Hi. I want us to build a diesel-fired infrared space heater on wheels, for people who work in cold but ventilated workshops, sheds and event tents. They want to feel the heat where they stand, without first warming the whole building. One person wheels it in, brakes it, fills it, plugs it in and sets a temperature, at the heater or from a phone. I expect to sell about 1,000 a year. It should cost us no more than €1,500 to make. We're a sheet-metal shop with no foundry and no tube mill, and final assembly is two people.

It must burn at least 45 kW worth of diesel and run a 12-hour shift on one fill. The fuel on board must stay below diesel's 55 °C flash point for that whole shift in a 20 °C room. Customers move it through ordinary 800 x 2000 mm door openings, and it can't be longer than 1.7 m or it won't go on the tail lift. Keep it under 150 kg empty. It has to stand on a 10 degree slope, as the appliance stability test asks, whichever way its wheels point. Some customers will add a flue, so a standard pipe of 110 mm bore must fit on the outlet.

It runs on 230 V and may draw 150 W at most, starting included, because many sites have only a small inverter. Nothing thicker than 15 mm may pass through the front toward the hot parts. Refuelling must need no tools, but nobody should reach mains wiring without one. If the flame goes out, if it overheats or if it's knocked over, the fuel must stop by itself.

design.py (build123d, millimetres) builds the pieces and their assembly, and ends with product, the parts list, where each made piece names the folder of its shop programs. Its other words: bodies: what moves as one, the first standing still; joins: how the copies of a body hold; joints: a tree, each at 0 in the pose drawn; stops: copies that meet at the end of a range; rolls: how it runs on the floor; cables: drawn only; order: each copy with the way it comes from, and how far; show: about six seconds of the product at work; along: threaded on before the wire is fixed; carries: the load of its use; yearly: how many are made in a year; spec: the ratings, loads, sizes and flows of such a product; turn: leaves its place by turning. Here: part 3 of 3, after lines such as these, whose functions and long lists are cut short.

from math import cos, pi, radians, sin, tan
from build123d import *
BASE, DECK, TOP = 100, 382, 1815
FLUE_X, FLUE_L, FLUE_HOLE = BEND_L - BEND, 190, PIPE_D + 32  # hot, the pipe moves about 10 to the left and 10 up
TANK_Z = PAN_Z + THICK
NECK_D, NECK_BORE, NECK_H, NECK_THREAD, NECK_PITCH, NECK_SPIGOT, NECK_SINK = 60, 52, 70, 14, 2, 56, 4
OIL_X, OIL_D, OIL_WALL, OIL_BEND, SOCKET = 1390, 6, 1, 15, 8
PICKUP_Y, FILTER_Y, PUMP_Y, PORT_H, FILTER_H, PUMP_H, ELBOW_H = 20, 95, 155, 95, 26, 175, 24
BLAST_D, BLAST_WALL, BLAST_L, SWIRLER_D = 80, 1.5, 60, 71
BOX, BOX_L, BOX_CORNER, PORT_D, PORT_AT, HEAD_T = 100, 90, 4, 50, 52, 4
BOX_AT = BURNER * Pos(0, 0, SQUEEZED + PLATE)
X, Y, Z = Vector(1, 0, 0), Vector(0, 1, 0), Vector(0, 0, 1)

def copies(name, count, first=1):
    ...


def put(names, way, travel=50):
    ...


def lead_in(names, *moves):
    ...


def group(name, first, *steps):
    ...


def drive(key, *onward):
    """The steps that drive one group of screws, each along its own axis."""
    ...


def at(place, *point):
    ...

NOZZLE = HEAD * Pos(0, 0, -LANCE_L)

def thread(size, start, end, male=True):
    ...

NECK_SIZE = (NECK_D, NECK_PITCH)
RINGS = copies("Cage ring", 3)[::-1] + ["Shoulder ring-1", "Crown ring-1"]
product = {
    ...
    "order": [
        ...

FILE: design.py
        group("door", "Door-1", put("Pull-1", X)), lead_in("@door", Z * 14, X * 60),
        group("upper panel", "Upper panel-1", put("Pivot pin-2", -Z)), lead_in("@upper panel", Z * 14, X * 60), *drive("panel"),
        put("Lid-1", Z, 90), *drive("lid"),
        group("cage", "Cage base-1", put(copies("Cage rib", 4), Z), *[put(name, Z, 70) for name in RINGS]), put("@cage", Z, 70), *drive("cage"),
    ],
    "carries": [{"on": ["Tank shell-1"], "newtons": 750}],  # a tank of diesel

    "spec": {
        "size": [1530, 450, 1860], "volts": 230, "watts": 80,
        "mates": [["Nozzle holder-1", "G1/8"], ["Filler neck-1", "M60x2"]],
        "hot": {  # estimates; the combustion air cools nozzle and flange
            "Nozzle-1": 90, "Burner flange-1": 110, "Drum-1": 550, "Short tube half-1": 450, "Tube half-1": 380, "Tube half-3": 320, "Tube half-5": 270, "Exhaust pipe-1": 220},
        "loads": [{"in": "Delivery pipe-1", "bar": 9}, {"in": "Nozzle holder-1", "bar": 9}],
        "flows": [
            {"of": "diesel", "bar": 9, "in": [OIL_X, PICKUP_Y, TANK_Z + 15], "out": list(at(NOZZLE, 0, 0, -10)), "bore": 3},
            {"of": "air", "bar": 0.005, "in": list(at(BOX_AT, 0, 40, PORT_AT)), "out": list(at(BOX_AT, 0, 0, 3 - BLAST_L)), "bore": 5},
            {"of": "flue gas", "bar": 0.001, "in": list(at(BOX_AT, 0, 0, -BLAST_L - 60)), "out": [FLUE_X, 0, TOP], "bore": 95},
        ],
    },
    "show": [
        {"move": {"roll": 250}, "seconds": 1.2},
        {"move": {"brake 1": -60, "brake 2": -60}, "seconds": 0.5},
        {"move": {"door": 100}, "seconds": 1.2},
        {"light": True, "seconds": 0.5},
        {"move": {"blower": 1440, "fan": 1440}, "seconds": 2, "steady": True},
        {"move": {"door": 0}, "seconds": 1},
    ],
}
product["pieces"]["Filler neck"]["threads"] = [thread(NECK_SIZE, (0, 0, NECK_H), (0, 0, NECK_H - NECK_THREAD))]
product["pieces"]["Pivot pin"]["set"] = True
